Service fitters top up the grease reservoirs of central lubrication systems on lorries, diggers and farm machines. They do it on site, from 18 kg pails of NLGI 0 to 2 grease, with no air or electricity. Scooping lets in dirt and air, which block metering valves. They need a manual grease filling pump that works straight from the open pail, moves to a new pail without tools, and is carried by one person. A busy fitter empties about a pail a week, outdoors, in dust and rain, from -10 to 40 °C.

The reservoirs have a filling nipple. Its matching quick coupling is on sale, with a 14 mm mouth and a female G1/4 thread (ISO 228) at the rear.

We expect to sell 2,000 a year. We are a lubrication equipment firm with general machining, sheet metal, welding and assembly. Regional suppliers offer castings, forgings, plastic and rubber mouldings, heat treatment, coatings, springs and hydraulic parts.

| Need | Target or limit |
|---|---|
| Filling a 1 litre reservoir | at most 50 strokes |
| Hand force at 20 bar, the usual back pressure | at most 120 N |
| Pressure available for a stiff system | 60 bar |
| Reach from pail to nipple | at least 1.8 m |
| Grease left in the pail | at most 0.6 kg |
| Pails | 265 to 285 mm inside, 280 to 300 mm over the bead, 330 to 365 mm deep |
| Height when put away | at most 600 mm |
| Mass, empty | at most 8.5 kg |
| Cost to make | at most €120, with at most €40,000 of tooling |

**Design reasoning**

## What fifty strokes and 60 bar ask for

One litre in 50 strokes is 20 cm³ a stroke. I work out the loads at the full 60 bar.

I take a 32 mm bore, a 12 mm rod where it leaves the pump, and a 30.3 mm stroke. That delivers 804 mm² × 30.3 mm = 24.4 cm³. The lifting area is 804 - 113 = 691 mm², so 60 bar pulls with 4.15 kN. With an estimated 0.2 kN of seal friction, the rod carries 4.35 kN.

Most of the grease leaves as the rod rises, when the user pushes the lever down. On the return, the entering rod displaces the rest.

## Choices that shape the pump

| Question | Taken | Alternative | Why it loses |
|---|---|---|---|
| Where to pump | Foot valve on the pail's floor | Pump beside the pail, with a suction pipe | At most 1 bar of atmosphere would have to push NLGI 2 grease through the pipe |
| Bore | 32 mm | 25 mm | 20 cm³ needs a 40.7 mm stroke, but even half a turn of the 19.05 mm lever arm below gives only 38.1 mm |
| Lever's pivot | On a swing link | Fixed | The rod's pin would move 19.05 × (1 - cos 73°) = 13.5 mm sideways |
| Head on tube | Brazed threaded nipple | Thread cut in the tube | A 1 mm pitch leaves 0.9 mm of wall and raises bending from 69 to 120 MPa, in sharp roots |
| Height setting | Tilting lock plate | Clamp screw | Its point would bear on a 1.5 mm wall |
| Lid and discs | Spun | Deep drawn | Three sets of draw tools would take much of the €40,000 |

## A lever built round a chain link

The cost limit favours a bought ISO 606 12B connecting link. It brings two hardened 5.72 mm pins, 19.05 mm apart, with plates and clip. One pin passes through the rod, the other through the swing link.

The middle of the grip is 313 mm from the inner pin, a ratio of 16.4. At 60 bar the hand pushes 4350 / 16.4 = 265 N; at 20 bar, about 96 N.

A 400 N push would make roughly 90 bar. The hose is rated for 180 bar, but the pump is sized for 60. A bought relief valve, screwed into the head on the side away from the handle, therefore lets grease out at 65 bar. There the hand pushes (691 × 6.5 + 200) / 16.4 = 286 N, and the loads are 8% above those worked out here.

The lever is a 2 mm steel channel, which serves the mass limit better than solid bar. Its peak moment is 83 Nm over about 470 mm³, or 177 MPa. The pin through the rod bends to 2175 N × 4.25 mm / 18.4 mm³ = 502 MPa, so it must be hardened.

The lever swings from 73° above level to 33° below. Raised, the link leans 15° and pushes the rod sideways with up to 1.2 kN, 31.5 mm above its guide. That bends the 12 mm stem to about 220 MPa. I choose tempered 42CrMo4, hard chromed against wear, in a bronze bush 36 mm long.

A side handle steadies the pump. Its inner end is also the swing link's lower pin.

## Keeping air out and emptying the pail

A floating follower covers the grease, and the atmosphere presses it down. Its 290 mm nitrile wiper bends to suit bores of 265 to 285 mm; the steel discs stop at 244 mm. An O-ring seals the follower on the tube. Both discs are dished, so that the nuts beneath stay clear of the floor. A wire bail pulls the follower out of an empty pail.

## Standing upright in pails of different depth

The lid slides on the tube, and three wing screws grip under the pail's bead. Its middle is a dome 30 mm high, which takes in the follower's hub and push cup on a full pail. Under a flat lid the follower would need 42 mm below the rim, and 18 kg in a 285 mm bore, 330 mm deep, leaves only 17 mm. A sprung plate with a 35.3 mm hole cocks on the 35 mm tube. Its biting edges are 4.7 mm apart and 33.5 mm from its leg, so it locks from a friction of 4.7 / (2 × 33.5) = 0.07. Greasy steel gives only about 0.1, so the grip has to be tested on a greased tube. Pressing its tab frees it.

## Pieces, materials and processes

| Piece | Material | Process and what it asks |
|---|---|---|
| Head, foot valve, collar, hub, bail eyes | Free-cutting steel | Turned, then milled or drilled; thread reliefs at the main shoulders |
| Tube, nipple | S355 | Turned, brazed, then plated outside; 15° lead-ins for seals |
| Piston; guide bush | Brass; phosphor bronze | Turned; sealing and guiding faces in one chucking |
| Rod, handle bar | 42CrMo4 | Turned; the rod is ground and chromed |
| Lever, swing link, brackets | S355, 2 mm | Laser cut and bent; real bend radii |
| Lock plate | Spring steel, 1 mm | Laser cut and bent |
| Lid; follower discs | S355, 2 mm; DC01, 1 mm | Spun from round blanks; holes drilled afterwards |
| Wiper | Nitrile sheet | Die cut, so flat |
| Grip, handle sleeve, dust plug | Nitrile | Moulded |
| Push cup | Zinc | Die cast, with draft |
| Bail; valve spring | Stainless spring wire; spring steel | Bent; coiled |

Bought parts are the 2 m hose (EN 853 1SN, 3/8 inch), its fittings, the coupling, relief valve, chain link, balls, O-rings, scraper and fasteners.

## Order of assembly

1. Braze the nipple to the tube and plate them. Fit the rod seal, guide bush, scraper and head seal to the head.
2. Close ball and spring into the piston with the rod, and pass the rod up through the head.
3. Slide the tube over the piston, screw it into the head, and screw in the foot valve.
4. Fit the swing link, handle and lever, and close the chain link.
5. Weld the brackets to the lid, coat it, and add collar and lock plate.
6. Bond the wiper between the discs, and add bail and hub.
7. Slide on lid and follower; fit relief valve, hose, coupling and plug.

## Check against the brief

| Target | Verdict |
|---|---|
| 50 strokes a litre | To be tested with cold, stiff grease; full strokes give 1000 / 24.4 = 41 |
| 120 N at 20 bar | To be tested: 20 bar in the pump takes about 96 N with the lever level, its worst position, but the hose's resistance to stiff grease comes on top |
| 60 bar | Missed: the lid's boss yields at about 75 Nm, below the lever's 88 Nm, and needs a welded stiffening plate, whose thickness must be worked out for the harder tilt from a raised lever. Then to be tested. Outside the nipple, the tube's thinnest sealed wall, 0.9 mm, carries 111 MPa at 60 bar; chain pin and lid boss need proof, and so does the relief valve with cold, stiff grease |
| 1.8 m reach | Met: 2 m hose, less 0.12 m over the pail, leaves 1.88 m; its male G1/4 end fits the coupling |
| 0.6 kg left | To be tested. The hub starts to cover the inlet 7 mm above the floor; that layer and the dish hold about 0.54 litre, or 0.49 kg. The wedge under the bent-up wiper adds roughly 0.08 litre, which makes 0.56 kg |
| Pails | Missed for the fullest pails: the wiper, bent up in the bore, needs about 15 mm below the rim at 285 mm and 25 mm at 265 mm. 18 kg fills a 285 mm bore to about 313 mm and a 275 mm bore to 337 mm, and the tube, which displaces about 0.3 litre, lifts the grease by another 5 mm. Those pails must therefore be about 333 and 363 mm deep. A fuller one must first lose some grease; how the wiper can start nearer to the rim has to be worked out. Otherwise the sizes fit: the lid's rim is 311 mm inside, and at 365 mm deep the lock plate clears the head by 4 mm |
| 600 mm height | Met: 563 mm with the lever parked |
| 8.5 kg | Missed with the changes to come: 7.7 kg as drawn leaves 0.8 kg. That is too little for the foot board and stiffening plate, as 300 × 600 mm of 12 mm plywood alone weighs about 1.5 kg, so other parts must become lighter |
| €120 and €40,000 | Not costed; the chain link, spun dishes and simple bending tools serve them, but relief valve, foot board and stiffening plate eat into the €120. Both sums must be worked out for 2,000 a year before release |
| New pail without tools | Met as drawn: wing screws, lock tab and bail are worked by hand. The foot board's strap must be too |
| A pail a week, outdoors, -10 to 40 °C | Not shown: 20 litres a week are 820 strokes, or about 43,000 a year. Fatigue of rod, lever and pins has to be worked out; wear, rust and seals need tests in dust, rain and cold |

I accept none of these weak spots:

- **Tipping.** At 60 bar the lever, when level, tilts the pump with 265 N × 0.332 m = 88 Nm; a square push on the raised lever tilts it more. I estimate that a full pail tips at about 63 Nm and that the lid's boss yields at about 75 Nm. Hard pumping needs the other hand on the side handle. Nearly empty, pail and pump weigh about 9 kg and tip at about 21 Nm, less than the 32 Nm that even 20 bar takes. The pail must be strapped to a foot board that the fitter stands on, its length worked out for a nearly empty pail and that square push.
- **Raised stop.** Forcing the lever upwards against its stop loads the swing link's lower hole heavily. I estimate a limit of about 150 N at the grip. The head needs a stop that catches the lever's end before the piston lands, and the link a stronger steel, as it has no room to grow. Both must hold a 400 N pull, or the lever may tear loose.
- **Deep pails.** The lever passes about 20 mm over the lid's hose hooks, but must work beside the rings that hold the coupling. These must sit lower, out of its path.

To the buyer: the model that follows has no foot board, stiffening plate, raised stop, stronger link or lower rings yet, and no wiper that starts nearer to the rim. All of them hold up its release: the fullest pails don't fit, the mass must stay under 8.5 kg, the lever must clear the rings on deep pails, and the others keep the fitter safe.

design.py (build123d, millimetres) builds the pieces and their assembly, and ends with product, the parts list, where each made piece names the folder of its shop programs. Its other words: bodies: what moves as one, the first standing still; joins: how the copies of a body hold; joints: a tree, each at 0 in the pose drawn; stops: copies that meet at the end of a range; loops: pins that close a linkage; springs: their two ends; order: each copy with the way it comes from, and how far; show: about six seconds of the product at work; limbs: a latch, tab or flap that bends as part of its piece; yearly: how many are made in a year; spec: the ratings, loads, sizes and flows of such a product. Part 1 of 2:

FILE: design.py
"""Hand-lever grease filling pump for an 18 kg pail: 25 cm3 a stroke, 60 bar."""
from math import cos, radians, sin, sqrt, tan

from build123d import *


EDGE = 0.5  # edge break
LEAD = 1  # lead-in of threads and bores
RELIEF = 2  # width of thread reliefs
M4, M5, M6, M8 = 4, 5, 6, 8

# Tube: its wall is uncut where the lever bends it, for a brazed nipple carries the head's M42x1.5; M33x1 at the foot
TUBE_D, BORE, TUBE_L = 35, 32, 440
FOOT_THREAD, FOOT_THREAD_L, FINE_PITCH, FINE_RELIEF = 33, 20, 1, 1.6
TUBE_MOUTH_D, TUBE_MOUTH_L = 33.2, 8
TOP_CONE_D, TOP_CONE_L, FOOT_CONE_D, FOOT_CONE_L = 33.6, 3, 34.1, 1.7  # 15 degree lead-ins, wider than their O-rings
NIPPLE_D, NIPPLE_L, NIPPLE_PITCH, NIPPLE_BORE, NIPPLE_LIP = 42, 14, 1.5, 35.2, 2

# Foot valve
FOOT_H, FOOT_COLLAR, FOOT_THREAD_END, FOOT_SPIGOT_D, FOOT_RELIEF_D = 38.5, 12, 30, 31.7, 31.4
SKIRT_BORE, SKIRT_TIP, NOTCH_W, NOTCH_H = 27, 31, 12, 7
FOOT_INLET, FOOT_CHAMBER, FOOT_SEAT, FOOT_BALL = 12, 18.4, 12, 18
BYPASS_D, BYPASS_R, BYPASSES = 11, 7, 4
STOP_PIN_D, STOP_PIN_L, STOP_PIN_Z = 3, 30, 32.5
FOOT_GROOVE_D, FOOT_GROOVE_Z, FOOT_GROOVE_W, FOOT_RING, FOOT_CORD = 30.7, 15, 2.15, 30, 1.5

# Piston and its valve
PISTON_D, PISTON_LAND, PISTON_NECK, PISTON_H, PISTON_GROOVE_Z = 31.7, 16, 22, 45, 6
PISTON_INLET, PISTON_CHAMBER, PISTON_SEAT, PISTON_SEAT_H, PISTON_BALL = 7.5, 12.5, 17, 2, 11
GROOVE_D, GROOVE_W, PISTON_CORD = 28, 3.3, 2.5  # O-ring 28 x 2.5
PORT_D, PORT_Z, PISTON_THREAD_L = 7, 23.5, 17
PEG_D, PEG_L, PEG_SPAN = 4, 5, 18  # holes for a pin spanner
SPRING_D, SPRING_WIRE, SPRING_FREE, SPRING_COILS, POCKET_D, POCKET_L = 6.3, 0.5, 22, 8, 7, 12

# Rod: the piston is screwed home on its lower shoulder, and the upper one stops the lever 50 short of the lid at its highest
STEM_D, STEM_L = 12, 106.3
ROD_D, ROD_L, ROD_EYE, ROD_TIP, ROD_FLATS, ROD_FLAT_L, ROD_FLAT_R = 16, 455.5, 8.5, 8.5, 10, 22.5, 6
ROD_THREAD, ROD_THREAD_L, ROD_PITCH, ROD_RELIEF_D, COARSE_RELIEF = 14, 14, 1.5, 11.8, 3

# Rod guide: screwed in behind the rod's seal and seated at both ends; the grease passes the flats of its square
GUIDE_BORE, GUIDE_NOSE, GUIDE_THREAD, GUIDE_THREAD_L, GUIDE_RELIEF_D, GUIDE_PLAY = 12.1, 11.5, 18, 7, 16.6, 0.06
GUIDE_FLANGE, GUIDE_WAIST_L, GUIDE_TAIL, GUIDE_FLATS = 2, 10, 24.5, 17

# Head
HEAD_Z, HEAD_D, HEAD_H, HEAD_CHAMFER = 440, 54, 54, 4
HEAD_FLATS, HEAD_FLAT_H = 50, 19
STEP_Y, STEP_Z, STEP_R = 10, 35.5, 5.5
LUG_W, SLOT_W, SLOT_Y = 6.5, 5, 8.7  # a lug inside the swing link and the cheek beyond it carry the handle
PIVOT_Y, PIVOT_Z, PIVOT_D = 19, 45.5, 11
SOCKET_CORE, SOCKET_RELIEF_D, CHAMBER_D, CHAMBER_L = 40.4, 42.4, 22, 33.5
HEAD_RING, HEAD_RECESS_D, HEAD_RECESS = 34, 38, 1.55  # O-ring 34 x 2 on the nipple's end face, beyond the thread
ROD_CORD, ROD_GLAND_D, ROD_GLAND_W, GUIDE_TAPPED, STEM_HOLE, SCRAPER_D, SCRAPER_H = 3, 17, 4, 8.5, 12.5, 18, 3.5
G14, G14_PITCH, G14_L, OUTLET_Y, OUTLET_Z, OUTLET_SEAT = 13.16, 1.337, 12, 24, 26, 22  # ISO 228 G1/4

# Lever and swing link; the pins are those of an ISO 606 12B connecting link
PITCH, CHAIN_PIN, PIN_HOLE, SPARE_HOLES = 19.05, 5.72, 5.8, 30
CHAIN_GAP, CHAIN_T, CHAIN_H, CLIP_T, CLIP_GROOVE = 15.8, 1.8, 16, 0.8, 4.6
STRIP_T, STRIP_R = 2, 2  # lever, link, lid and brackets
LEVER_W, LEVER_R, LEVER_UP, LEVER_DOWN, LEVER_NOSE, LEVER_L = 15.5, 3, 15.5, 10.5, 9.5, 365
LEVER_CORNER, TANG_CUT, BARBS, BARB_L, BARB_H = 4, 4, (290, 320), 8, 1
SLOPE = 26  # of the lever as it stands
LINK_L, LINK_W, LINK_BACK, LINK_WAIST, LINK_PLAY = 51, 11, 12.3, 5, 0.1
LINK_EYE, LINK_FOOT, LINK_TAIL = 7, 8.5, 9.5  # the upper eye's radius, the lower one's and its reach under the pin

# Grips
GRIP_X, GRIP_Z, GRIP_L, GRIP_D, GRIP_WAIST, GRIP_END, GRIP_FLANGE, GRIP_FLANGE_T = 272, 3, 120, 33.5, 30.5, 32.5, 50, 5
GRID_START, GRID_PITCH, GRID_RINGS, GRID_LINES, GRID_W, GRID_DEPTH = 17, 7.2, 13, 16, 1, 0.5
GRIP_RECESS = [(24, GRIP_L), (22, GRIP_L - GRID_DEPTH), (0, GRIP_L - GRID_DEPTH)]
STRETCH, SQUEEZE = 0.8, 0.4  # of rubber over a bar, and in a bore
BAR_D, BAR_L, BAR_HEAD_D, BAR_HEAD, KEY_FLATS, KEY_L, KEY_PILOT, KEY_PILOT_L = 15, 120.5, 18, 5, 4, 5, 4.1, 7
BAR_X, BAR_PIN_D, BAR_FILLET, BAR_THREAD_L, BAR_RELIEF_D = 7.5, 10.95, 1.5, 9.5, 6.7  # pin with an M8x1 end
SLEEVE_L, SLEEVE_D, SLEEVE_END, FLUTES, FLUTE_W = 71, 22, 19, 20, 1.2

# Lid
LID_Z, LID_D, LID_H, LID_R, CROWN_D, CROWN = 260, 315, 21, 7, 170, 3
DOME_D, DOME_H = 180, 30  # room for the follower's hub and push cup over a full pail
BOSS_D, LID_BOSS_H, BOSS_HOLE = 64, 61.5, 40.3
LID_TURN, BRACKETS, WING_POSES = -121, 3, (5, 70, -15)
BRACKET_W, BRACKET_OUT, BRACKET_IN, BRACKET_DROP, HOOK_H, HOOK_L, BRACKET_CORNER = 38, 175, 124, 26, 36, 42, 2
RING_IN, RING_D, RING_HOLE, RING_X, RING_Z, RING_NECK, RING_SPAN = 116, 35, 29, 145, 56.5, 20, 48
WING_Z, WING_L, WING_OUT, RIM_HOLE, NUT_HOLE = 8.5, 50, 3, 7, 8  # for pail rims of 260 to 310

# Collar, lock plate and follower hub
SLIDE_BORE, SPIGOT_D, SPIGOT_L, SPIGOT_PITCH, SPIGOT_SEAT, SPIGOT_RELIEF_D, SPIGOT_RELIEF = 35.3, 40, 11.5, 1.5, 1.7, 38, 1.6
COLLAR_D, COLLAR_H, COLLAR_FLATS, COLLAR_FLAT_H, COLLAR_CHAMFER = 59, 16.5, 55, 12.5, 1.5
LOCK_TURN, LOCK_SCREW_Z, LOCK_SCREW_L, LOCK_SCREW_X = 115, 8.5, 25, 44.5  # screw and nut only fasten the lock plate, clear of the tube
LOCK_SEAT, LOCK_SEAT_W, SPACER_D, SPACER_L = 27, 14, 12, 6  # a spacer stands the plate's leg off the collar
# Both edges of the hole bite the tube, 4.7 apart and 33.5 from the leg: that locks from a friction of 0.07.
# Most of the slope is in the tab, so that the ring lies flat enough to grip a greasy tube without teeth
LOCK_T, LOCK_R, LOCK_SLOPE, LOCK_HOLE, LOCK_RISE, LOCK_DROP, LOCK_PRESET = 1, 4, 6, 35.3, 12.5, 7, 4
LOCK_W, LOCK_D, LOCK_L, LOCK_SCREW_HOLE, TAB_L, TAB_KICK = 20, 50, 62, 6.4, 17, 18
HUB_D, HUB_H, HUB_CONE, HUB_GLAND_Z, DISH_Z = 56, 25, 3, 8, 18.5
GLAND_D, GLAND_W, TUBE_CORD = 38.2, 2.65, 2  # O-ring 35 x 2

# Follower
SHEET_T, FOLLOWER_TURN, FOLLOWER_D, DISC_D, DISC_STEP_D = 1, -145, 290, 244, 164
WIPER_T, WIPER_HOLE = 3, 170  # it is centred by the lower disc's step and bonded to both discs
DISC_MIDDLE, DISC_BOSS = 5, 11  # heights at which the two discs meet
EYE_X, EYE_D, EYE_H, EYE_FOOT, EYE_HOLE, EYE_STUD, EYE_STUD_HOLE = 50, 11, 5.5, 8, 3.8, 5.8, 4.3
BAIL_WIRE, BAIL_W, BAIL_L, BAIL_R, BAIL_END, BAIL_SLOPE = 3.5, 78, 50, 7, 57, 24

# Push cup: thumb or stick press the follower onto the grease here. It is fast on the hub, and the follower floats
DISH_X, DISH_D, DISH_H, DISH_FLOOR, DISH_FOOT, DISH_RIM = 50, 40, 12.5, 3.5, -2, 1.2
CUP_BOSS_D, CUP_BOSS_X, CUP_THREAD_L, CUP_HOLE_L, STUD_L, STUD_IN_HUB = 10, DISH_X - HUB_D / 2, 15, 19, 20, 7.5

# Hose: EN 853 1SN 3/8 in, 2 m, and what sits on its ends
HOSE_D, HOSE_BORE, HOSE_IN, FITTING_L, FITTING_BORE, WASHER_T = 17.4, 9.5, 28, 40, 7, 2
FERRULE_D, CRIMPS, CRIMP_DEPTH = 20.5, 8, 0.4
RELIEF_VALVE_D, RELIEF_VALVE_L, RELIEF_VENT_L = 16, 30, 8
HOSE_PATH = [(19, 153, 443), (48, 214, 383), (80, 235, 296), (110, 206, 178), (128, 100, 88), (137, 2, 50), (136, -78, 32),
             (87, -143, 25), (2, -173, 11), (-85, -136, 11), (-128, -54, 15), (-92, 63, 29), (-14, 136, 57), (102, 128, 71),
             (174, 46, 55), (168, -47, 24), (117, -111, 10), (30, -150, 17), (-65, -159, 34)]
HOSE_END, HOSE_HEADING, PLUG_TILT = (-146, -117, 42), 137, 45
COUPLING_L, COUPLING_MOUTH, COUPLING_NECK, COUPLING_PULL = 58, 14, 22, 4.5
PLUG_D, PLUG_T, PLUG_L, TETHER_W, TETHER_T, LOOP_D, LOOP_HOLE, LOOP_T = 26, 4.5, 12, 5, 2.5, 27, 19, 3
PLUG_STEM, PLUG_RIB, PLUG_RIB_X = 13.6, 1, 8  # only one narrow rib grips the coupling
LOOP_AT = (15, -33)

# Places that follow from the sizes
SUB = Mode.SUBTRACT


def link_top(slope):
    """Height of the swing link's upper pin when the lever slopes down so far."""
    return HEAD_Z + PIVOT_Z + sqrt(LINK_L**2 - (PIVOT_Y - PITCH * cos(radians(slope))) ** 2)


def rod_pin(slope):
    return link_top(slope) + PITCH * sin(radians(slope))


def lever_turn(rise):
    """The turn of the lever that lifts the rod so far, and no further."""
    lifts = {a / 10: rod_pin(SLOPE + a / 10) - rod_pin(SLOPE) for a in range(-1100, 300)}
    return max((turn for turn, lift in lifts.items() if 0 <= lift / rise <= 1), key=abs)


def seated(ball, inlet):
    """Height of a ball's centre over the small end of its 90 degree seat."""
    return ball / sqrt(2) - inlet / 2


ROD_Z = rod_pin(SLOPE) + ROD_EYE - ROD_L
ROD_RISE = HEAD_Z + CHAMBER_L - GUIDE_TAIL - (ROD_Z + ROD_L - STEM_L)
PISTON_Z = ROD_Z + ROD_THREAD_L - PISTON_H
ROD_FALL = PISTON_Z - FOOT_H  # the piston lands on the foot's rim, clear of its ball and pin
PISTON_BALL_Z = PISTON_Z + PISTON_SEAT + seated(PISTON_BALL, PISTON_INLET)
PISTON_LIFT = ROD_Z - PISTON_BALL_Z - sqrt(PISTON_BALL**2 - POCKET_D**2) / 2
SPRING_Z = PISTON_BALL_Z + sqrt(PISTON_BALL**2 - (SPRING_D - 2 * SPRING_WIRE) ** 2) / 2
SPRING_L = ROD_Z + POCKET_L - SPRING_Z
FOOT_RELIEF_Z = FOOT_COLLAR + TUBE_MOUTH_L - RELIEF / 2
FOOT_SEAT_TOP = FOOT_SEAT + (FOOT_CHAMBER - FOOT_INLET) / 2
FOOT_BALL_Z = FOOT_SEAT + seated(FOOT_BALL, FOOT_INLET)
FOOT_LIFT = STOP_PIN_Z - FOOT_BALL_Z - (STOP_PIN_D + FOOT_BALL) / 2
# the lower edge of the lever's barbed tang: (x, height over the lever's edge)
TANG = [(GRIP_X - TANG_CUT, 0), (GRIP_X, TANG_CUT), *[p for x in BARBS for p in ((x, TANG_CUT), (x, TANG_CUT - BARB_H), (x + BARB_L, TANG_CUT))]]
CHEEK_X = LUG_W / 2 + SLOT_W
BAR_PIN_L = BAR_X + CHEEK_X  # the pin's end is screwed tight against the cheek
ROD_GLAND_Z = CHAMBER_L + GUIDE_NOSE
LOCK_X = LOCK_SEAT + SPACER_L
LOCK_CENTRE = LOCK_X / cos(radians(LOCK_SLOPE)) + LOCK_T / 2 * tan(radians(LOCK_SLOPE))


# Features that many pieces share; each works on the part that is being built
def barrel(d, z0, z1, mode=Mode.ADD):
    with Locations((0, 0, (z0 + z1) / 2)):
        Cylinder(d / 2, z1 - z0, mode=mode)


def turned(*points, mode=Mode.ADD):
    """A revolved outline of (diameter, z) corners."""
    with BuildSketch(Plane.XZ) as outline:
        Polygon(*[(d / 2, z) for d, z in points], align=None)
    revolve(outline.sketch, Axis.Z, mode=mode)


def groove(d0, d1, z, width):
    turned((d0, z), (d1, z), (d1, z + width), (d0, z + width), mode=SUB)


def hexagon(flats, z0, z1):
    with BuildSketch(Plane.XY.offset(z0)) as outline:
        RegularPolygon(flats / 2, 6, major_radius=False)
        Circle(0.56 * flats, mode=Mode.INTERSECT)
    extrude(outline.sketch, z1 - z0)


def cross_hole(d, start, way, depth):
    with Locations(Plane(start, z_dir=way)):
        Cylinder(d / 2, depth, align=(Align.CENTER, Align.CENTER, Align.MIN), mode=SUB)


def radial_planes(count):
    return [Plane.XZ.rotated((0, 0, (n + 0.5) * 360 / count)) for n in range(count)]


def rims(part, *places):
    """The round edges at these (diameter, z)."""
    return [e for e in part.edges().filter_by(GeomType.CIRCLE) for d, z in places if abs(e.radius - d / 2) + abs(e.arc_center.Z - z) < 1e-4]


def channel(width, low, high, radius):
    """Section of a strip bent to a U that is open at low."""
    with BuildSketch() as section:
        with BuildLine():
            side, back = width / 2 - STRIP_T, high - STRIP_T
            FilletPolyline((-width / 2, low), (-width / 2, high), (width / 2, high), (width / 2, low), radius=radius + STRIP_T)
            FilletPolyline((-side, low), (-side, back), (side, back), (side, low), radius=radius)
            Line((side, low), (width / 2, low))
            Line((-side, low), (-width / 2, low))
        make_face()
    return section.sketch


def bent(points, radius, thickness):
    """Section of sheet whose middle runs through the points; radius is the inner one."""
    with BuildSketch() as section:
        with BuildLine() as middle:
            FilletPolyline(*points, radius=radius + thickness / 2)
        trace(middle.line, thickness)
    return section.sketch


# Pump
def make_tube():
    with BuildPart() as tube:
        barrel(TUBE_D, 0, TUBE_L)
        turned((0, 0), (FOOT_CONE_D, 0), (TUBE_MOUTH_D, FOOT_CONE_L), (TUBE_MOUTH_D, TUBE_MOUTH_L), (BORE, TUBE_MOUTH_L),
               (BORE, TUBE_L - TOP_CONE_L), (TOP_CONE_D, TUBE_L), (0, TUBE_L), mode=SUB)
        barrel(FOOT_THREAD, 0, FOOT_THREAD_L, SUB)
    return tube.part


def make_nipple():
    with BuildPart() as nipple:
        barrel(NIPPLE_D, 0, NIPPLE_L)
        Hole(TOP_CONE_D / 2)
        barrel(NIPPLE_BORE, 0, NIPPLE_L - NIPPLE_LIP, SUB)
        chamfer(rims(nipple, (NIPPLE_D, 0), (NIPPLE_D, NIPPLE_L)), LEAD)
        chamfer(rims(nipple, (NIPPLE_BORE, 0), (TOP_CONE_D, NIPPLE_L)), EDGE / 2)
    return nipple.part


def make_foot():
    with BuildPart() as foot:
        turned((0, 0), (SKIRT_TIP, 0), (TUBE_D, NOTCH_H + LEAD), (TUBE_D, FOOT_COLLAR), (FOOT_THREAD, FOOT_COLLAR),
               (FOOT_THREAD, FOOT_THREAD_END - LEAD), (FOOT_SPIGOT_D, FOOT_THREAD_END), (FOOT_SPIGOT_D, FOOT_H), (0, FOOT_H))
        chamfer(rims(foot, (FOOT_SPIGOT_D, FOOT_H)), EDGE)
        groove(FOOT_RELIEF_D, TUBE_D, FOOT_RELIEF_Z, RELIEF)
        groove(FOOT_GROOVE_D, TUBE_D, FOOT_GROOVE_Z, FOOT_GROOVE_W)
        turned((0, 0), (SKIRT_BORE, 0), (SKIRT_BORE, NOTCH_H), (FOOT_INLET, NOTCH_H), (FOOT_INLET, FOOT_SEAT),
               (FOOT_CHAMBER, FOOT_SEAT_TOP), (FOOT_CHAMBER, FOOT_H), (0, FOOT_H), mode=SUB)
        # the grease passes the ball in flutes, and the ribs between them guide it
        with PolarLocations(BYPASS_R, BYPASSES, 45):
            barrel(BYPASS_D, FOOT_SEAT_TOP + EDGE, FOOT_H, SUB)
        for turn in (0, 90):
            Box(2 * TUBE_D, NOTCH_W, 2 * NOTCH_H, rotation=(0, 0, turn), mode=SUB)
        cross_hole(STOP_PIN_D, (-TUBE_D / 2, 0, STOP_PIN_Z), (1, 0, 0), TUBE_D)
    return foot.part


def make_piston():
    with BuildPart() as piston:
        barrel(PISTON_D, 0, PISTON_LAND)
        barrel(PISTON_NECK, PISTON_LAND, PISTON_H)
        chamfer(rims(piston, (PISTON_D, 0), (PISTON_D, PISTON_LAND), (PISTON_NECK, PISTON_H)), LEAD)
        groove(GROOVE_D, BORE, PISTON_GROOVE_Z, GROOVE_W)
        turned((0, 0), (PISTON_INLET, 0), (PISTON_INLET, PISTON_SEAT), (PISTON_INLET + 2 * PISTON_SEAT_H, PISTON_SEAT + PISTON_SEAT_H),
               (PISTON_CHAMBER, PISTON_SEAT + PISTON_SEAT_H), (PISTON_CHAMBER, PISTON_H), (0, PISTON_H), mode=SUB)
        barrel(ROD_THREAD, PISTON_H - PISTON_THREAD_L, PISTON_H, SUB)
        with GridLocations(PEG_SPAN, 0, 2, 1):
            barrel(PEG_D, 0, PEG_L, SUB)
        with Locations((0, 0, PORT_Z)), PolarLocations(PISTON_NECK / 2, 4):
            Cylinder(PORT_D / 2, PISTON_CHAMBER, rotation=(0, 90, 0), mode=SUB)
    return piston.part


def make_rod():
    """The pin's hole lies wholly in the flats, below the surface that passes the seal."""
    with BuildPart() as rod:
        barrel(ROD_THREAD, 0, ROD_THREAD_L)
        barrel(ROD_D, ROD_THREAD_L, ROD_L - STEM_L)
        turned((0, ROD_THREAD_L), (STEM_D, ROD_THREAD_L), (STEM_D, ROD_L - ROD_EYE), (ROD_TIP, ROD_L), (0, ROD_L))
        chamfer(rims(rod, (ROD_THREAD, 0)), LEAD)
        groove(ROD_RELIEF_D, ROD_D, ROD_THREAD_L - COARSE_RELIEF, COARSE_RELIEF)
        barrel(POCKET_D, 0, POCKET_L, SUB)
        with BuildSketch(Plane.XZ), Locations((0, ROD_L)), GridLocations(ROD_FLATS + ROD_D, 0, 2, 1):
            RectangleRounded(ROD_D, 2 * (ROD_FLAT_L + ROD_FLAT_R), ROD_FLAT_R)
        extrude(amount=STEM_D, both=True, mode=SUB)
        cross_hole(PIN_HOLE, (-STEM_D, 0, ROD_L - ROD_EYE), (1, 0, 0), 2 * STEM_D)
    return rod.part


def make_guide():
    """z = 0 on the shoulder that is screwed against the head."""
    nose, land = ROD_GLAND_D - GUIDE_PLAY, CHAMBER_D - GUIDE_PLAY
    with BuildPart() as guide:
        barrel(land, -GUIDE_TAIL, -GUIDE_FLANGE - GUIDE_WAIST_L)
        Box(GUIDE_FLATS, GUIDE_FLATS, 2 * GUIDE_TAIL, rotation=(0, 0, 45), mode=Mode.INTERSECT)
        barrel(GUIDE_RELIEF_D, -GUIDE_TAIL, FINE_RELIEF)
        barrel(land, -GUIDE_FLANGE, 0)
        turned((0, FINE_RELIEF), (GUIDE_THREAD, FINE_RELIEF), (GUIDE_THREAD, GUIDE_THREAD_L - EDGE), (nose, GUIDE_THREAD_L), (nose, GUIDE_NOSE), (0, GUIDE_NOSE))
        Hole(GUIDE_BORE / 2)
    return guide.part


def make_spring():
    return make_ring(SPRING_D, SPRING_D - 2 * SPRING_WIRE, SPRING_L)


def make_head():
    with BuildPart() as head:
        barrel(HEAD_D, 0, HEAD_H)
        chamfer(rims(head, (HEAD_D, HEAD_H)), HEAD_CHAMFER)
        for d, depth in ((NIPPLE_D, NIPPLE_L), (HEAD_RECESS_D, NIPPLE_L + HEAD_RECESS), (CHAMBER_D, CHAMBER_L),
                         (GUIDE_THREAD, CHAMBER_L + GUIDE_TAPPED), (ROD_GLAND_D, ROD_GLAND_Z + ROD_GLAND_W), (STEM_HOLE, HEAD_H)):
            barrel(d, 0, depth, SUB)
        barrel(SCRAPER_D, HEAD_H - SCRAPER_H, HEAD_H, SUB)
        chamfer(rims(head, (HEAD_D, 0), (NIPPLE_D, 0)), EDGE)
        groove(BORE, SOCKET_RELIEF_D, NIPPLE_L - COARSE_RELIEF, COARSE_RELIEF)
        # a step and a slot leave the lug and the cheek
        with BuildSketch(Plane.YZ.offset(-LUG_W / 2 - HEAD_D)):
            with Locations((-STEP_Y, STEP_Z)):
                RectangleRounded(HEAD_D, HEAD_H, STEP_R, align=(Align.MAX, Align.MIN))
        extrude(amount=HEAD_D, mode=SUB)
        with BuildSketch(Plane.XY.offset(STEP_Z)), Locations(((LUG_W + SLOT_W) / 2, -SLOT_Y - HEAD_D / 2)):
            SlotOverall(HEAD_D, SLOT_W, rotation=90)
        extrude(amount=HEAD_H, mode=SUB)
        with GridLocations(HEAD_FLATS + HEAD_D, 0, 2, 1):
            Box(HEAD_D, HEAD_D, 2 * HEAD_FLAT_H, mode=SUB)
        cross_hole(PIVOT_D, (-LUG_W, -PIVOT_Y, PIVOT_Z), (1, 0, 0), 2 * LUG_W)
        cross_hole(M8, (0, -PIVOT_Y, PIVOT_Z), (1, 0, 0), HEAD_D)
        cross_hole(G14, (0, 0, OUTLET_Z), (0, 1, 0), HEAD_D)
        cross_hole(OUTLET_SEAT, (0, OUTLET_Y, OUTLET_Z), (0, 1, 0), HEAD_D)
        # the relief valve's port is like the outlet
        cross_hole(G14, (0, 0, OUTLET_Z), (1, 0, 0), HEAD_D)
        cross_hole(OUTLET_SEAT, (OUTLET_Y, 0, OUTLET_Z), (1, 0, 0), HEAD_D)
    return head.part


def make_lever():
    """Along x from the rod's pin."""
    with BuildPart() as lever:
        with BuildSketch(Plane.YZ.offset(-LEVER_NOSE)):
            add(channel(LEVER_W, -LEVER_DOWN, LEVER_UP, LEVER_R))
        extrude(amount=LEVER_NOSE + LEVER_L)
        with BuildSketch(Plane.XZ):
            add(lever_side(LEVER_UP + STRIP_T))
            with Locations((0, 0), (PITCH, 0), (SPARE_HOLES, 0), (SPARE_HOLES + PITCH, 0)):
                Circle(PIN_HOLE / 2, mode=SUB)
        extrude(amount=LEVER_W, both=True, mode=Mode.INTERSECT)
    return lever.part


def lever_side(top):
    """The lever's side wall up to top; it is lower and barbed inside the grip"""
    with BuildSketch() as side:
        edge = [(x, z - LEVER_DOWN) for x, z in ((-LEVER_NOSE, 0), *TANG, (LEVER_L, TANG_CUT))]
        Polygon(*edge, (LEVER_L, top), (-LEVER_NOSE, top), align=None)
        fillet([v for v in side.vertices() if v.Y < 0 and not 0 < v.X < LEVER_L], LEVER_CORNER)
    return side.sketch


def link_side(back):
    """The link's side wall, along y from its lower pin and up to x = back; its waist clears the rod when the lever is raised."""
    with BuildSketch() as side:
        low = LINK_FOOT - LINK_TAIL
        Polygon((0, -LINK_TAIL), (back, -LINK_TAIL), (back, LINK_L + LINK_EYE), (0, LINK_L + LINK_EYE), (-LINK_WAIST, LINK_L), (-LINK_WAIST, low), align=None)
        for y, radius in ((low, LINK_FOOT), (LINK_L, LINK_EYE)):
            with Locations((0, y)):
                Circle(radius)
        fillet([v for v in side.vertices() if 0 < v.Y < LINK_L], LINK_WAIST)
    return side.sketch


def make_link():
    """Along z from its lower pin, its back toward +y."""
    with BuildPart() as link:
        with BuildSketch(Plane.XY.offset(-LINK_TAIL)):
            add(channel(LINK_W, -LINK_TAIL, LINK_BACK, STRIP_R))
        extrude(amount=LINK_TAIL + LINK_L + LINK_EYE)
        with BuildSketch(Plane.YZ):
            add(link_side(LINK_BACK + STRIP_T))
        extrude(amount=LINK_W, both=True, mode=Mode.INTERSECT)
        cross_hole(PIVOT_D + LINK_PLAY, (-LINK_W, 0, 0), (1, 0, 0), 2 * LINK_W)
        cross_hole(PIN_HOLE + LINK_PLAY, (-LINK_W, 0, LINK_L), (1, 0, 0), 2 * LINK_W)
    return link.part


def grip_pocket(start=0):
    """The room for the lever's tang"""
    with BuildPart() as pocket:
        with BuildSketch(Plane.XY.offset(start)) as section:
            with Locations((0, (LEVER_UP - LEVER_DOWN + TANG_CUT) / 2 - GRIP_Z)):
                Rectangle(LEVER_W - STRETCH, LEVER_UP + LEVER_DOWN - TANG_CUT - STRETCH)
            fillet(section.vertices().group_by(Axis.Y)[-1], LEVER_R + STRIP_T)
            fillet(section.vertices().group_by(Axis.Y)[0], EDGE)
        extrude(amount=LEVER_L - GRIP_X - start)
    return pocket.part


def make_grip():
    grid_end = GRID_START + (GRID_RINGS - 1) * GRID_PITCH
    root, waist = (GRIP_D / 2, GRIP_FLANGE_T), (GRIP_WAIST / 2, grid_end + 2)

    def floor(z):
        return root[0] + (waist[0] - root[0]) * (z - root[1]) / (waist[1] - root[1]) - GRID_DEPTH, z

    with BuildPart() as grip:
        with BuildSketch(Plane.XZ) as outline:
            Polygon((0, 0), (GRIP_FLANGE / 2, 0), (GRIP_FLANGE / 2, GRIP_FLANGE_T), root, waist, (GRIP_END / 2, GRIP_L),
                    *[(d / 2, z) for d, z in GRIP_RECESS], align=None)
            fillet([v for v in outline.vertices() if v.X == GRIP_FLANGE / 2 or (v.X, v.Y) == (GRIP_END / 2, GRIP_L)], 2)
            fillet(outline.vertices().sort_by_distance(root)[0], 4)
            with Locations([floor(GRID_START + n * GRID_PITCH) for n in range(GRID_RINGS)]):
                Rectangle(GRID_W, GRID_W, align=(Align.MIN, Align.CENTER), mode=SUB)
        revolve(axis=Axis.Z)
        with BuildSketch(*radial_planes(GRID_LINES)):
            (r0, z0), (r1, z1) = floor(GRID_START), floor(grid_end)
            Polygon((r0 + 0.1, z0), (r0 + GRID_W, z0), (r1 + GRID_W, z1), (r1 + 0.1, z1), align=None)
        extrude(amount=GRID_W / 2, both=True, mode=SUB)
        add(grip_pocket(), mode=SUB)
    return grip.part


def make_handle():
    """Along z from the shoulder of its pin, on which the swing link rocks."""
    tip = -BAR_PIN_L - BAR_THREAD_L
    with BuildPart() as handle:
        barrel(BAR_D, 0, BAR_L)
        barrel(BAR_HEAD_D, BAR_L - BAR_HEAD, BAR_L)
        barrel(BAR_PIN_D, -BAR_PIN_L, 0)
        barrel(M8, tip, -BAR_PIN_L)
        chamfer(rims(handle, (BAR_HEAD_D, BAR_L), (M8, tip)), LEAD)
        fillet(rims(handle, (BAR_PIN_D, 0)), BAR_FILLET)
        groove(BAR_RELIEF_D, BAR_D, -BAR_PIN_L - FINE_RELIEF, FINE_RELIEF)
        barrel(KEY_PILOT, BAR_L - KEY_PILOT_L, BAR_L, SUB)
        with BuildSketch(Plane.XY.offset(BAR_L)):
            RegularPolygon(KEY_FLATS / 2, 6, major_radius=False)
        extrude(amount=-KEY_L, mode=SUB)
    return handle.part


def make_sleeve():
    bore = (BAR_D - STRETCH) / 2
    with BuildPart() as sleeve:
        belly = [(SLEEVE_END / 2, -SLEEVE_L / 2), (SLEEVE_D / 2, 0), (SLEEVE_END / 2, SLEEVE_L / 2)]
        with BuildSketch(Plane.XZ):
            with BuildLine():
                ThreePointArc(*belly)
                Polyline(belly[0], (bore, -SLEEVE_L / 2), (bore, SLEEVE_L / 2), belly[2])
            make_face()
        revolve(axis=Axis.Z)
        with BuildSketch(*radial_planes(FLUTES)):
            with BuildLine():
                floor = ThreePointArc(*[(r - GRID_DEPTH, z * 1.05) for r, z in belly])
                Polyline(floor @ 0, (SLEEVE_D, 0), floor @ 1)
            make_face()
        extrude(amount=FLUTE_W / 2, both=True, mode=SUB)
    return sleeve.part


# Lid and follower. Spun pieces are given by the middle of their sheet, (radius, z) from the centre hole outward
HALF = SHEET_T / 2
LID_LINE = [(BOSS_HOLE / 2, LID_BOSS_H - STRIP_T / 2),
            *[(d / 2 - STRIP_T / 2, z - STRIP_T / 2) for d, z in ((BOSS_D, LID_BOSS_H), (BOSS_D, LID_H + DOME_H + CROWN),
                                                                      (CROWN_D, LID_H + DOME_H), (DOME_D, LID_H), (LID_D, LID_H))],
            (LID_D / 2 - STRIP_T / 2, 0)]  # as thick as the brackets, since its boss holds the pump upright
UPPER_LINE = [(BOSS_HOLE / 2, DISC_BOSS + HALF), (BOSS_D / 2 - HALF, DISC_BOSS + HALF), (BOSS_D / 2 - HALF, DISC_MIDDLE + HALF),
              (DISC_STEP_D / 2 - 1, DISC_MIDDLE + HALF), (DISC_STEP_D / 2 + 1, SHEET_T + WIPER_T + HALF), (DISC_D / 2, SHEET_T + WIPER_T + HALF)]
LOWER_LINE = [(BOSS_HOLE / 2, DISC_BOSS - HALF), (BOSS_D / 2 - 2, DISC_BOSS - HALF), (BOSS_D / 2 - 2, DISC_MIDDLE - HALF),
              (DISC_STEP_D / 2 - 2, DISC_MIDDLE - HALF), (DISC_STEP_D / 2 + 2, HALF), (DISC_D / 2, HALF)]


def spun_line(points, thickness):
    """The middle line with its corners rounded; the lid's rim has the larger radius."""
    with BuildLine() as line:
        Polyline(*points)
        for r, z in points[1:-1]:
            fillet(line.vertices().sort_by_distance((r, z))[0], LID_R - thickness / 2 if r > DISC_D / 2 else STRIP_R + thickness / 2)
    return line.wire()


def spun(points, thickness):
    with BuildSketch(Plane.XZ) as section:
        trace(spun_line(points, thickness), thickness)
    revolve(section.sketch, Axis.Z)


def make_lid():
    with BuildPart() as lid:
        spun(LID_LINE, STRIP_T)
        with Locations((0, 0, WING_Z)), PolarLocations(LID_D / 2, BRACKETS):
            Cylinder(RIM_HOLE / 2, 4 * STRIP_T, rotation=(0, 90, 0), mode=SUB)
    return lid.part


def make_bracket(inner=BRACKET_IN):
    """About the lid's axis, z = 0 on the lid; the hose is wound under its hook."""
    h = STRIP_T / 2
    with BuildPart() as bracket:
        with BuildSketch(Plane.XZ):
            add(bent([(BRACKET_OUT - h, -BRACKET_DROP), (BRACKET_OUT - h, h), (inner + h, h), (inner + h, HOOK_H - h),
                      (inner + HOOK_L, HOOK_H - h)], STRIP_R, STRIP_T))
        extrude(amount=BRACKET_W / 2, both=True)
        fillet(bracket.edges().filter_by(Axis.X).group_by(Axis.Z)[0] + bracket.edges().filter_by(Axis.Z).group_by(Axis.Z)[-1], BRACKET_CORNER)
        cross_hole(NUT_HOLE, (BRACKET_OUT, 0, WING_Z - LID_H), (-1, 0, 0), STRIP_T)
    return bracket.part


def ring_ear(neck):
    """A ring about the origin, on a neck that runs so far toward -y."""
    with BuildSketch() as ear:
        Circle(RING_D / 2)
        Rectangle(RING_NECK, neck, align=(Align.CENTER, Align.MAX))
        fillet([v for v in ear.vertices() if -RING_D / 2 < v.Y < -1], STRIP_R)
        Circle(RING_HOLE / 2, mode=SUB)
    return ear.sketch


def make_ring_bracket():
    """The bracket with two rings, in which the coupling is parked."""
    side, root = (RING_SPAN - STRIP_T) / 2, HOOK_H + STRIP_R + EDGE
    with BuildPart() as bracket:
        add(make_bracket(RING_IN))
        with BuildSketch(Plane.YZ.offset(RING_X)):
            add(bent([(-side, root), (-side, HOOK_H - STRIP_T / 2), (side, HOOK_H - STRIP_T / 2), (side, root)], STRIP_R, STRIP_T))
        extrude(amount=RING_NECK / 2, both=True)
        with BuildSketch(Plane.XZ.offset(side), Plane.XZ.offset(-side)):
            add(Pos(RING_X, RING_Z) * ring_ear(RING_Z - root))
        extrude(amount=STRIP_T / 2, both=True)
    return bracket.part


def slider(d, height, cone, screw, screw_z):
    """What collar and hub share: a bore that leads the tube in, a spigot with a seat for the sheet and a thread, and a tapped cross hole."""
    with BuildPart() as body:
        barrel(d, 0, height)
        barrel(SPIGOT_D, -SPIGOT_L, 0)
        Hole(SLIDE_BORE / 2)
        chamfer(rims(body, (d, height)), COLLAR_CHAMFER)
        chamfer(rims(body, (SPIGOT_D, -SPIGOT_L)), LEAD)
        chamfer(rims(body, (d, 0), (SLIDE_BORE, -SPIGOT_L)), EDGE)
        chamfer(rims(body, (SLIDE_BORE, height)), cone)
        groove(SPIGOT_RELIEF_D, d, -SPIGOT_SEAT - SPIGOT_RELIEF, SPIGOT_RELIEF)
        cross_hole(screw, (0, 0, screw_z), (1, 0, 0), d)
    return body.part


def make_collar():
    with BuildPart() as collar:
        add(slider(COLLAR_D, COLLAR_H, LEAD, M6, LOCK_SCREW_Z))
        with Locations((0, 0, COLLAR_H)), GridLocations(0, COLLAR_FLATS + COLLAR_D, 1, 2):
            Box(COLLAR_D, COLLAR_D, 2 * COLLAR_FLAT_H, mode=SUB)
        with Locations((LOCK_SEAT + COLLAR_D / 2, 0)):
            Box(COLLAR_D, LOCK_SEAT_W, COLLAR_D, mode=SUB)
    return collar.part


def make_hub():
    with BuildPart() as hub:
        add(slider(HUB_D, HUB_H, HUB_CONE, M5, DISH_Z))
        groove(BORE, GLAND_D, HUB_GLAND_Z, GLAND_W)
    return hub.part


def lock_leaf(start, end):
    """The lock plate's leaf, along x from the corner of its bend."""
    with BuildSketch() as leaf:
        with Locations((start, 0)):
            Rectangle(end - start, LOCK_W, align=(Align.MIN, Align.CENTER))
        with Locations((LOCK_CENTRE, 0)):
            Circle(LOCK_D / 2)
            fillet([v for v in leaf.vertices() if abs(v.X - LOCK_CENTRE) < LOCK_D / 2], 5)
            Circle(LOCK_HOLE / 2, mode=SUB)
    return leaf.sketch


def make_lock_plate():
    """From its screw hole on the spacer's face, the tube toward +x."""
    slope, h = Plane(Pos(0, 0, LOCK_RISE) * Rot(0, -LOCK_SLOPE, 0)), LOCK_T / 2
    corner, kick = LOCK_RISE + h * tan(radians(45 - LOCK_SLOPE / 2)), slope.from_local_coords((LOCK_L, 0, h))
    tip = kick + Vector(TAB_L, 0, 0).rotate(Axis.Y, -LOCK_SLOPE - TAB_KICK)
    with BuildPart() as plate:
        with BuildSketch(Plane.XZ):
            add(bent([(-h, -LOCK_DROP), (-h, corner), (kick.X, kick.Z), (tip.X, tip.Z)], LOCK_R, LOCK_T))
        extrude(amount=LOCK_W / 2, both=True)
        ends = plate.edges().filter_by(lambda e: abs(e.length - LOCK_T) < 1e-4).group_by(Axis.Z)
        fillet(ends[0] + ends[-1], BRACKET_CORNER)
        with BuildSketch(slope):
            add(lock_leaf(LOCK_R, LOCK_L - LOCK_T))
        extrude(amount=LOCK_T)
        cross_hole(LOCK_HOLE, slope.from_local_coords((LOCK_CENTRE, 0, 0)), slope.z_dir, LOCK_T)
        cross_hole(LOCK_SCREW_HOLE, (0, 0, 0), (-1, 0, 0), LOCK_T)
    return plate.part


def follower_disc(line):
    with BuildPart() as disc:
        spun(line, SHEET_T)
        with GridLocations(2 * EYE_X, 0, 2, 1):
            Hole(EYE_STUD_HOLE / 2)
    return disc.part


def make_upper_disc():
    return follower_disc(UPPER_LINE)


def make_lower_disc():
    return follower_disc(LOWER_LINE)


def make_wiper():
    return make_ring(FOLLOWER_D, WIPER_HOLE, WIPER_T)


def make_eye():
    with BuildPart() as eye:
        with Locations((0, 0, EYE_H)):
            Sphere(EYE_D / 2, rotation=(0, 0, 90))
        barrel(EYE_FOOT, 0, EYE_H)
        barrel(M4, -EYE_STUD, 0)
        chamfer(rims(eye, (M4, -EYE_STUD)), EDGE)
        cross_hole(EYE_HOLE, (-EYE_D, 0, EYE_H), (1, 0, 0), 2 * EYE_D)
    return eye.part


def make_bail():
    with BuildPart() as bail:
        with BuildLine():
            FilletPolyline((-BAIL_END, 0), (-BAIL_W / 2, 0), (-BAIL_W / 2, -BAIL_L), (BAIL_W / 2, -BAIL_L), (BAIL_W / 2, 0), (BAIL_END, 0), radius=BAIL_R)
        with BuildSketch(Plane.YZ.offset(-BAIL_END)):
            Circle(BAIL_WIRE / 2)
        sweep()
    return bail.part


DISH_HOLLOW = [(0, DISH_FLOOR), (4, DISH_FLOOR), (DISH_D - 3, DISH_H)]


def make_dish():
    """The push cup as cast: z = 0 on the stud's axis, its boss toward -x."""
    with BuildPart() as dish:
        turned((0, DISH_FOOT - 0.15), (7, DISH_FOOT), (DISH_D, DISH_H - DISH_RIM), (DISH_D, DISH_H), (0, DISH_H))
        with BuildSketch() as boss:
            Rectangle(CUP_BOSS_X, CUP_BOSS_D / 2, align=(Align.MAX, Align.MIN))
            fillet(boss.vertices().sort_by_distance((0, CUP_BOSS_D))[0], 4)
        revolve(axis=Axis.X)
        turned(*DISH_HOLLOW, (0, DISH_H), mode=SUB)
    return dish.part


def make_push_cup():
    with BuildPart() as cup:
        add(make_dish())
        for d, depth in ((M5, CUP_THREAD_L), (4.2, CUP_HOLE_L)):
            cross_hole(d, (-CUP_BOSS_X, 0, 0), (1, 0, 0), depth)
    return cup.part


def make_plug():
    """Along x from the coupling's mouth, with its tether and ring in the xy plane."""
    with BuildPart() as plug:
        with BuildSketch() as outline:
            Rectangle(PLUG_L, PLUG_STEM / 2, align=(Align.MAX, Align.MIN))
            Rectangle(PLUG_T, PLUG_D / 2, align=Align.MIN)
            fillet([v for v in outline.vertices() if v.Y == PLUG_D / 2 or v.X < 0 < v.Y], LEAD)
            with Locations((-PLUG_RIB_X, (COUPLING_MOUTH + SQUEEZE) / 2 - PLUG_RIB)):
                Circle(PLUG_RIB)
        revolve(axis=Axis.X)
        with BuildSketch():
            with BuildLine():
                tab = Line((TETHER_T / 2 + EDGE, 0), (TETHER_T / 2 + EDGE, 23))
                fold = JernArc(tab @ 1, tab % 1, 2, -168)
                fall = TangentArc(fold @ 1, (21, -12), tangent=fold % 1)
                TangentArc(fall @ 1, (32, LOOP_AT[1]), tangent=fall % 1)
            trace(line_width=TETHER_T)
            with Locations((30, LOOP_AT[1])):
                RectangleRounded(8, 8, 2)
        extrude(amount=TETHER_W / 2, both=True)
        with BuildSketch(), Locations(LOOP_AT):
            Circle(LOOP_D / 2)
            Circle(LOOP_HOLE / 2, mode=SUB)
        extrude(amount=LOOP_T / 2, both=True)
    return plug.part


# Bought parts, to their catalogue sizes
def make_ring(d, bore, height):
    with BuildPart() as ring:
        barrel(d, 0, height)
        Hole(bore / 2)
    return ring.part


def make_o_ring(bore, cord):
    with BuildPart() as ring:
        Torus((bore + cord) / 2, cord / 2)
    return ring.part


def make_ball(d):
    with BuildPart() as ball:
        Sphere(d / 2)
    return ball.part


def make_nut(d, flats, height):
    with BuildPart() as nut:
        hexagon(flats, 0, height)
        Hole(d / 2)
    return nut.part


def make_weld_nut():
    with BuildPart() as nut:
        hexagon(11, 0, 5)
        barrel(NUT_HOLE - 0.1, -0.8, 0)
        Hole(M6 / 2)
    return nut.part


def make_spigot_nut():
    """Its slots take an axial socket, which fits into the bosses of lid and follower."""
    with BuildPart() as nut:
        turned((SPIGOT_D, 0), (50, 0), (58, 2.3), (58, 9), (SPIGOT_D, 9))
        with PolarLocations(29, 4):
            Box(5, 6, 20, mode=SUB)
    return nut.part


def make_stop_pin():
    """As fitted; it is 3.3 across when free."""
    with BuildPart() as pin:
        barrel(STOP_PIN_D + 0.04, 0, STOP_PIN_L)
        chamfer(pin.edges().filter_by(GeomType.CIRCLE), 0.3)
        Hole(0.9)
        Box(STOP_PIN_D, 0.3, 2 * STOP_PIN_L, align=(Align.MAX, Align.CENTER, Align.CENTER), mode=SUB)
    return pin.part


def make_scraper():
    with BuildPart() as scraper:
        turned((13, 0), (SCRAPER_D + 0.2, 0), (SCRAPER_D + 0.2, SCRAPER_H), (14.6, SCRAPER_H), (13, 5), (STEM_D - 0.6, 5), (13, 2.5))
    return scraper.part


def make_stud():
    with BuildPart() as stud:
        barrel(M5, -STUD_L, 0)
        chamfer(rims(stud, (M5, -STUD_L)), EDGE)
        with BuildSketch():
            RegularPolygon(1.25, 6, major_radius=False)
        extrude(amount=-3, mode=SUB)
    return stud.part


def make_lock_screw():
    with BuildPart() as screw:
        barrel(M6, -LOCK_SCREW_L, 0)
        barrel(10, 0, 6)
        chamfer(rims(screw, (10, 6), (M6, -LOCK_SCREW_L)), EDGE)
        with BuildSketch(Plane.XY.offset(6)):
            RegularPolygon(2.5, 6, major_radius=False)
        extrude(amount=-3.3, mode=SUB)
    return screw.part


def make_wing_screw():
    with BuildPart() as screw:
        barrel(M6, -WING_L, 0)
        turned((0, 0), (13, 0), (11, 8), (8, 8), (8, 5), (0, 5))
        chamfer(rims(screw, (M6, -WING_L)), EDGE)
        with BuildSketch(Plane.XZ.offset(1), Plane.XZ.rotated((0, 0, 180)).offset(1)) as wing:
            Polygon((4, 0), (12, 2), (19, 10), (17, 17), (9, 16), (4, 8), align=None)
            fillet([v for v in wing.vertices() if v.X > 5], 4)
        extrude(amount=1.6)
    return screw.part


def chain_outline():
    with BuildSketch() as plate:
        SlotCenterToCenter(PITCH, CHAIN_H - 5)
        with GridLocations(PITCH, 0, 2, 1):
            Circle(CHAIN_H / 2)
        fillet([v for v in plate.vertices() if abs(v.X) < PITCH / 2 and abs(v.Y) > 1], 9)
    return plate.sketch


def make_chain_link():
    """The riveted plate under z = 0, with its two grooved pins."""
    seat = CHAIN_GAP + CHAIN_T
    with BuildPart() as pin:
        barrel(CHAIN_PIN, -CHAIN_T - 1.3, seat + CLIP_T + 1.3)
        chamfer(pin.edges().filter_by(GeomType.CIRCLE), EDGE)
        groove(CLIP_GROOVE, CHAIN_H, seat, CLIP_T)
    with BuildPart() as link:
        extrude(chain_outline(), -CHAIN_T)
        with GridLocations(PITCH, 0, 2, 1):
            add(pin.part)
    return link.part


def make_chain_plate():
    with BuildPart() as plate:
        extrude(chain_outline(), CHAIN_T)
        with GridLocations(PITCH, 0, 2, 1):
            Hole(PIN_HOLE / 2)
    return plate.part


def make_chain_clip():
    with BuildPart() as clip:
        with BuildSketch():
            SlotCenterToCenter(PITCH, 11)
            with GridLocations(PITCH, 0, 2, 1):
                Circle(CLIP_GROOVE / 2, mode=SUB)
            with Locations((PITCH / 2, 0)):
                Rectangle(2 * PITCH, CLIP_GROOVE - 0.8, mode=SUB)
        extrude(amount=CLIP_T)
    return clip.part


def make_fitting():
    """Along z from the face of its hexagon: G1/4 stud below, nipple and crimped ferrule above."""
    with BuildPart() as fitting:
        barrel(G14, -G14_L, 8)
        hexagon(19, 0, 6)
        barrel(FERRULE_D, 8, FITTING_L)
        chamfer(rims(fitting, (FERRULE_D, 8), (G14, -G14_L)), LEAD)
        with Locations((0, 0, FITTING_L)), PolarLocations(FERRULE_D / 2, CRIMPS):
            Box(2 * CRIMP_DEPTH, FERRULE_D, 2 * HOSE_IN, mode=SUB)
        groove(HOSE_BORE + SQUEEZE, HOSE_D - SQUEEZE, FITTING_L - HOSE_IN, HOSE_IN)
        Hole(FITTING_BORE / 2)
    return fitting.part


def make_relief_valve():
    """Along z from the face of its hexagon, with its vent at the end; seat, ball and spring are inside"""
    with BuildPart() as valve:
        barrel(G14, -G14_L, 8)
        hexagon(19, 0, 8)
        barrel(RELIEF_VALVE_D, 8, RELIEF_VALVE_L)
        chamfer(rims(valve, (G14, -G14_L), (RELIEF_VALVE_D, RELIEF_VALVE_L)), LEAD)
        barrel(FITTING_BORE, RELIEF_VALVE_L - RELIEF_VENT_L, RELIEF_VALVE_L, SUB)
    return valve.part


def make_hose():
    start, end = Vector(0, OUTLET_Y + WASHER_T + FITTING_L, HEAD_Z + OUTLET_Z), Vector(HOSE_END)
    out, heading = Vector(0, 1, 0), Vector(1, 0, 0).rotate(Axis.Z, HOSE_HEADING)
    with BuildLine() as run:
        Line(start - out * HOSE_IN, start)
        Spline(start, *HOSE_PATH, end, tangents=(out, heading), tangent_scalars=(1, 1))
        Line(end, end + heading * HOSE_IN)
    with BuildSketch(Plane(start - out * HOSE_IN, z_dir=out)) as section:
        Circle(HOSE_D / 2)
        Circle(HOSE_BORE / 2, mode=SUB)
    face = section.sketch.face()
    cover, liner = (Shell.sweep(wire, run.wire()) for wire in (face.outer_wire(), *face.inner_wires()))
    far = [Wire(wall.edges().sort_by(lambda e: (e.center(CenterOf.MASS) - end - heading * HOSE_IN).length)[0]) for wall in (cover, liner)]
    return Solid(Shell([face, *cover.faces(), *liner.faces(), Face(far[0], far[1:])]))


def make_coupling():
    """Along z from its G1/4 port; poppet, springs and locking balls are inside"""
    with BuildPart() as coupling:
        hexagon(22, 0, 11)
        barrel(24, 11, 31)
        chamfer(rims(coupling, (24, 31)), EDGE)
        groove(21, 26, 11, EDGE)  # seam between port and body
        barrel(COUPLING_NECK, 31, COUPLING_L)
        barrel(23.5, COUPLING_L - 4, COUPLING_L)
        with Locations((0, 0, 27)), PolarLocations(12, 36, 5):
            Box(0.7, 0.7, 8, rotation=(0, 0, 45), mode=SUB)
        barrel(G14, 0, G14_L + EDGE, SUB)
        barrel(COUPLING_MOUTH, COUPLING_L - 22, COUPLING_L, SUB)
        Hole(FITTING_BORE / 2)
    return coupling.part


def make_coupling_sleeve():
    with BuildPart() as sleeve:
        barrel(25, 31 + COUPLING_PULL, COUPLING_L - 4)
        chamfer(sleeve.edges().filter_by(GeomType.CIRCLE), EDGE)
        with Locations((0, 0, 42), (0, 0, 48)):
            Torus(13.7, 2, mode=SUB)
        barrel(COUPLING_NECK + 0.1, 0, COUPLING_L, SUB)
    return sleeve.part

# Where things stand
AT_HEAD = Pos(0, 0, HEAD_Z)
AT_PIVOT = AT_HEAD * Pos(0, -PIVOT_Y, PIVOT_Z)
LINK_TOP = Vector(0, -PITCH * cos(radians(SLOPE)), link_top(SLOPE))
AT_LINK = Plane(AT_PIVOT.position, x_dir=(-1, 0, 0), z_dir=LINK_TOP - AT_PIVOT.position).location
AT_HANDLE = AT_PIVOT * Rot(0, -90, 0) * Pos(0, 0, BAR_X)
AT_SLEEVE = AT_HANDLE * Pos(0, 0, BAR_L - BAR_HEAD - SLEEVE_L / 2)
AT_LEVER = Pos(0, 0, rod_pin(SLOPE)) * Rot(0, 0, -90) * Rot(0, SLOPE, 0)
AT_GRIP = AT_LEVER * Plane.YZ.offset(GRIP_X).location * Pos(0, GRIP_Z)
AT_CHAIN = AT_LEVER * Pos(PITCH / 2, -CHAIN_GAP / 2) * Rot(-90, 0, 0)
AT_LID = Pos(0, 0, LID_Z) * Rot(0, 0, LID_TURN)
AT_BRACKETS = [AT_LID * Rot(0, 0, n * 360 / BRACKETS) * Pos(0, 0, LID_H) for n in range(BRACKETS)]
AT_WINGS = [place * Pos(BRACKET_OUT, 0, WING_Z - LID_H) * Plane.YZ.location for place in AT_BRACKETS]
AT_COLLAR = Pos(0, 0, LID_Z + LID_BOSS_H) * Rot(0, 0, LOCK_TURN)
AT_LOCK = AT_COLLAR * Pos(LOCK_X, 0, LOCK_SCREW_Z) * Rot(0, 0, 180)
AT_LOCK_SCREW = AT_COLLAR * Pos(0, 0, LOCK_SCREW_Z) * Plane.YZ.location
AT_FOLLOWER = Rot(0, 0, FOLLOWER_TURN)
AT_HUB = AT_FOLLOWER * Pos(0, 0, DISC_BOSS + SHEET_T)
AT_CUP = AT_HUB * Pos(DISH_X, 0, DISH_Z)
AT_EYES = [AT_FOLLOWER * Pos(x, 0, DISC_MIDDLE + SHEET_T) for x in (EYE_X, -EYE_X)]
AT_BAIL = AT_FOLLOWER * Pos(0, 0, DISC_MIDDLE + SHEET_T + EYE_H) * Rot(-BAIL_SLOPE, 0, 0)
AT_OUTLET = AT_HEAD * Pos(0, OUTLET_Y, OUTLET_Z) * Rot(-90, 0, 0)
AT_HOSE_END = Pos(HOSE_END) * Rot(0, 0, HOSE_HEADING) * Rot(180 - PLUG_TILT, 0, 0)
AT_COUPLING = AT_HOSE_END * Plane.YZ.offset(FITTING_L + WASHER_T).location
AT_PORTS = [AT_OUTLET, AT_COUPLING * Rot(180, 0, 0)]
AT_RELIEF = AT_HEAD * Pos(OUTLET_Y, 0, OUTLET_Z) * Rot(0, 90, 0)
AT_PLUG = AT_HOSE_END * Pos(FITTING_L + WASHER_T + COUPLING_L, 0)

if __name__ == "__main__":
    bracket, eye, fitting, wing_screw = make_bracket(), make_eye(), make_fitting(), make_wing_screw()
    spigot_nut, under = make_spigot_nut(), Rot(180, 0, 0)
    assembly = Compound(children=[
        Pos(0, 0, FOOT_COLLAR) * make_tube(),  # Tube-1
        AT_HEAD * make_nipple(),  # Tube nipple-1
        Pos(0, 0, 0) * make_foot(),  # Foot valve-1
        Pos(0, 0, FOOT_BALL_Z) * make_ball(FOOT_BALL),  # Foot ball-1
        Pos(-STOP_PIN_L / 2, 0, STOP_PIN_Z) * Rot(0, 90, 0) * make_stop_pin(),  # Stop pin-1
        Pos(0, 0, FOOT_GROOVE_Z + FOOT_GROOVE_W / 2) * make_o_ring(FOOT_RING, FOOT_CORD),  # Foot seal-1
        Pos(0, 0, PISTON_Z) * make_piston(),  # Piston-1
        Pos(0, 0, PISTON_Z + PISTON_GROOVE_Z + GROOVE_W / 2) * make_o_ring(GROOVE_D, PISTON_CORD),  # Piston seal-1
        Pos(0, 0, PISTON_BALL_Z) * make_ball(PISTON_BALL),  # Piston ball-1
        Pos(0, 0, SPRING_Z) * make_spring(),  # Valve spring-1
        Pos(0, 0, ROD_Z) * make_rod(),  # Rod-1
        AT_HEAD * make_head(),  # Head-1
        AT_HEAD * Pos(0, 0, NIPPLE_L + HEAD_RECESS / 2) * make_o_ring(HEAD_RING, TUBE_CORD),  # Head seal-1
        AT_HEAD * Pos(0, 0, CHAMBER_L) * make_guide(),  # Guide bush-1
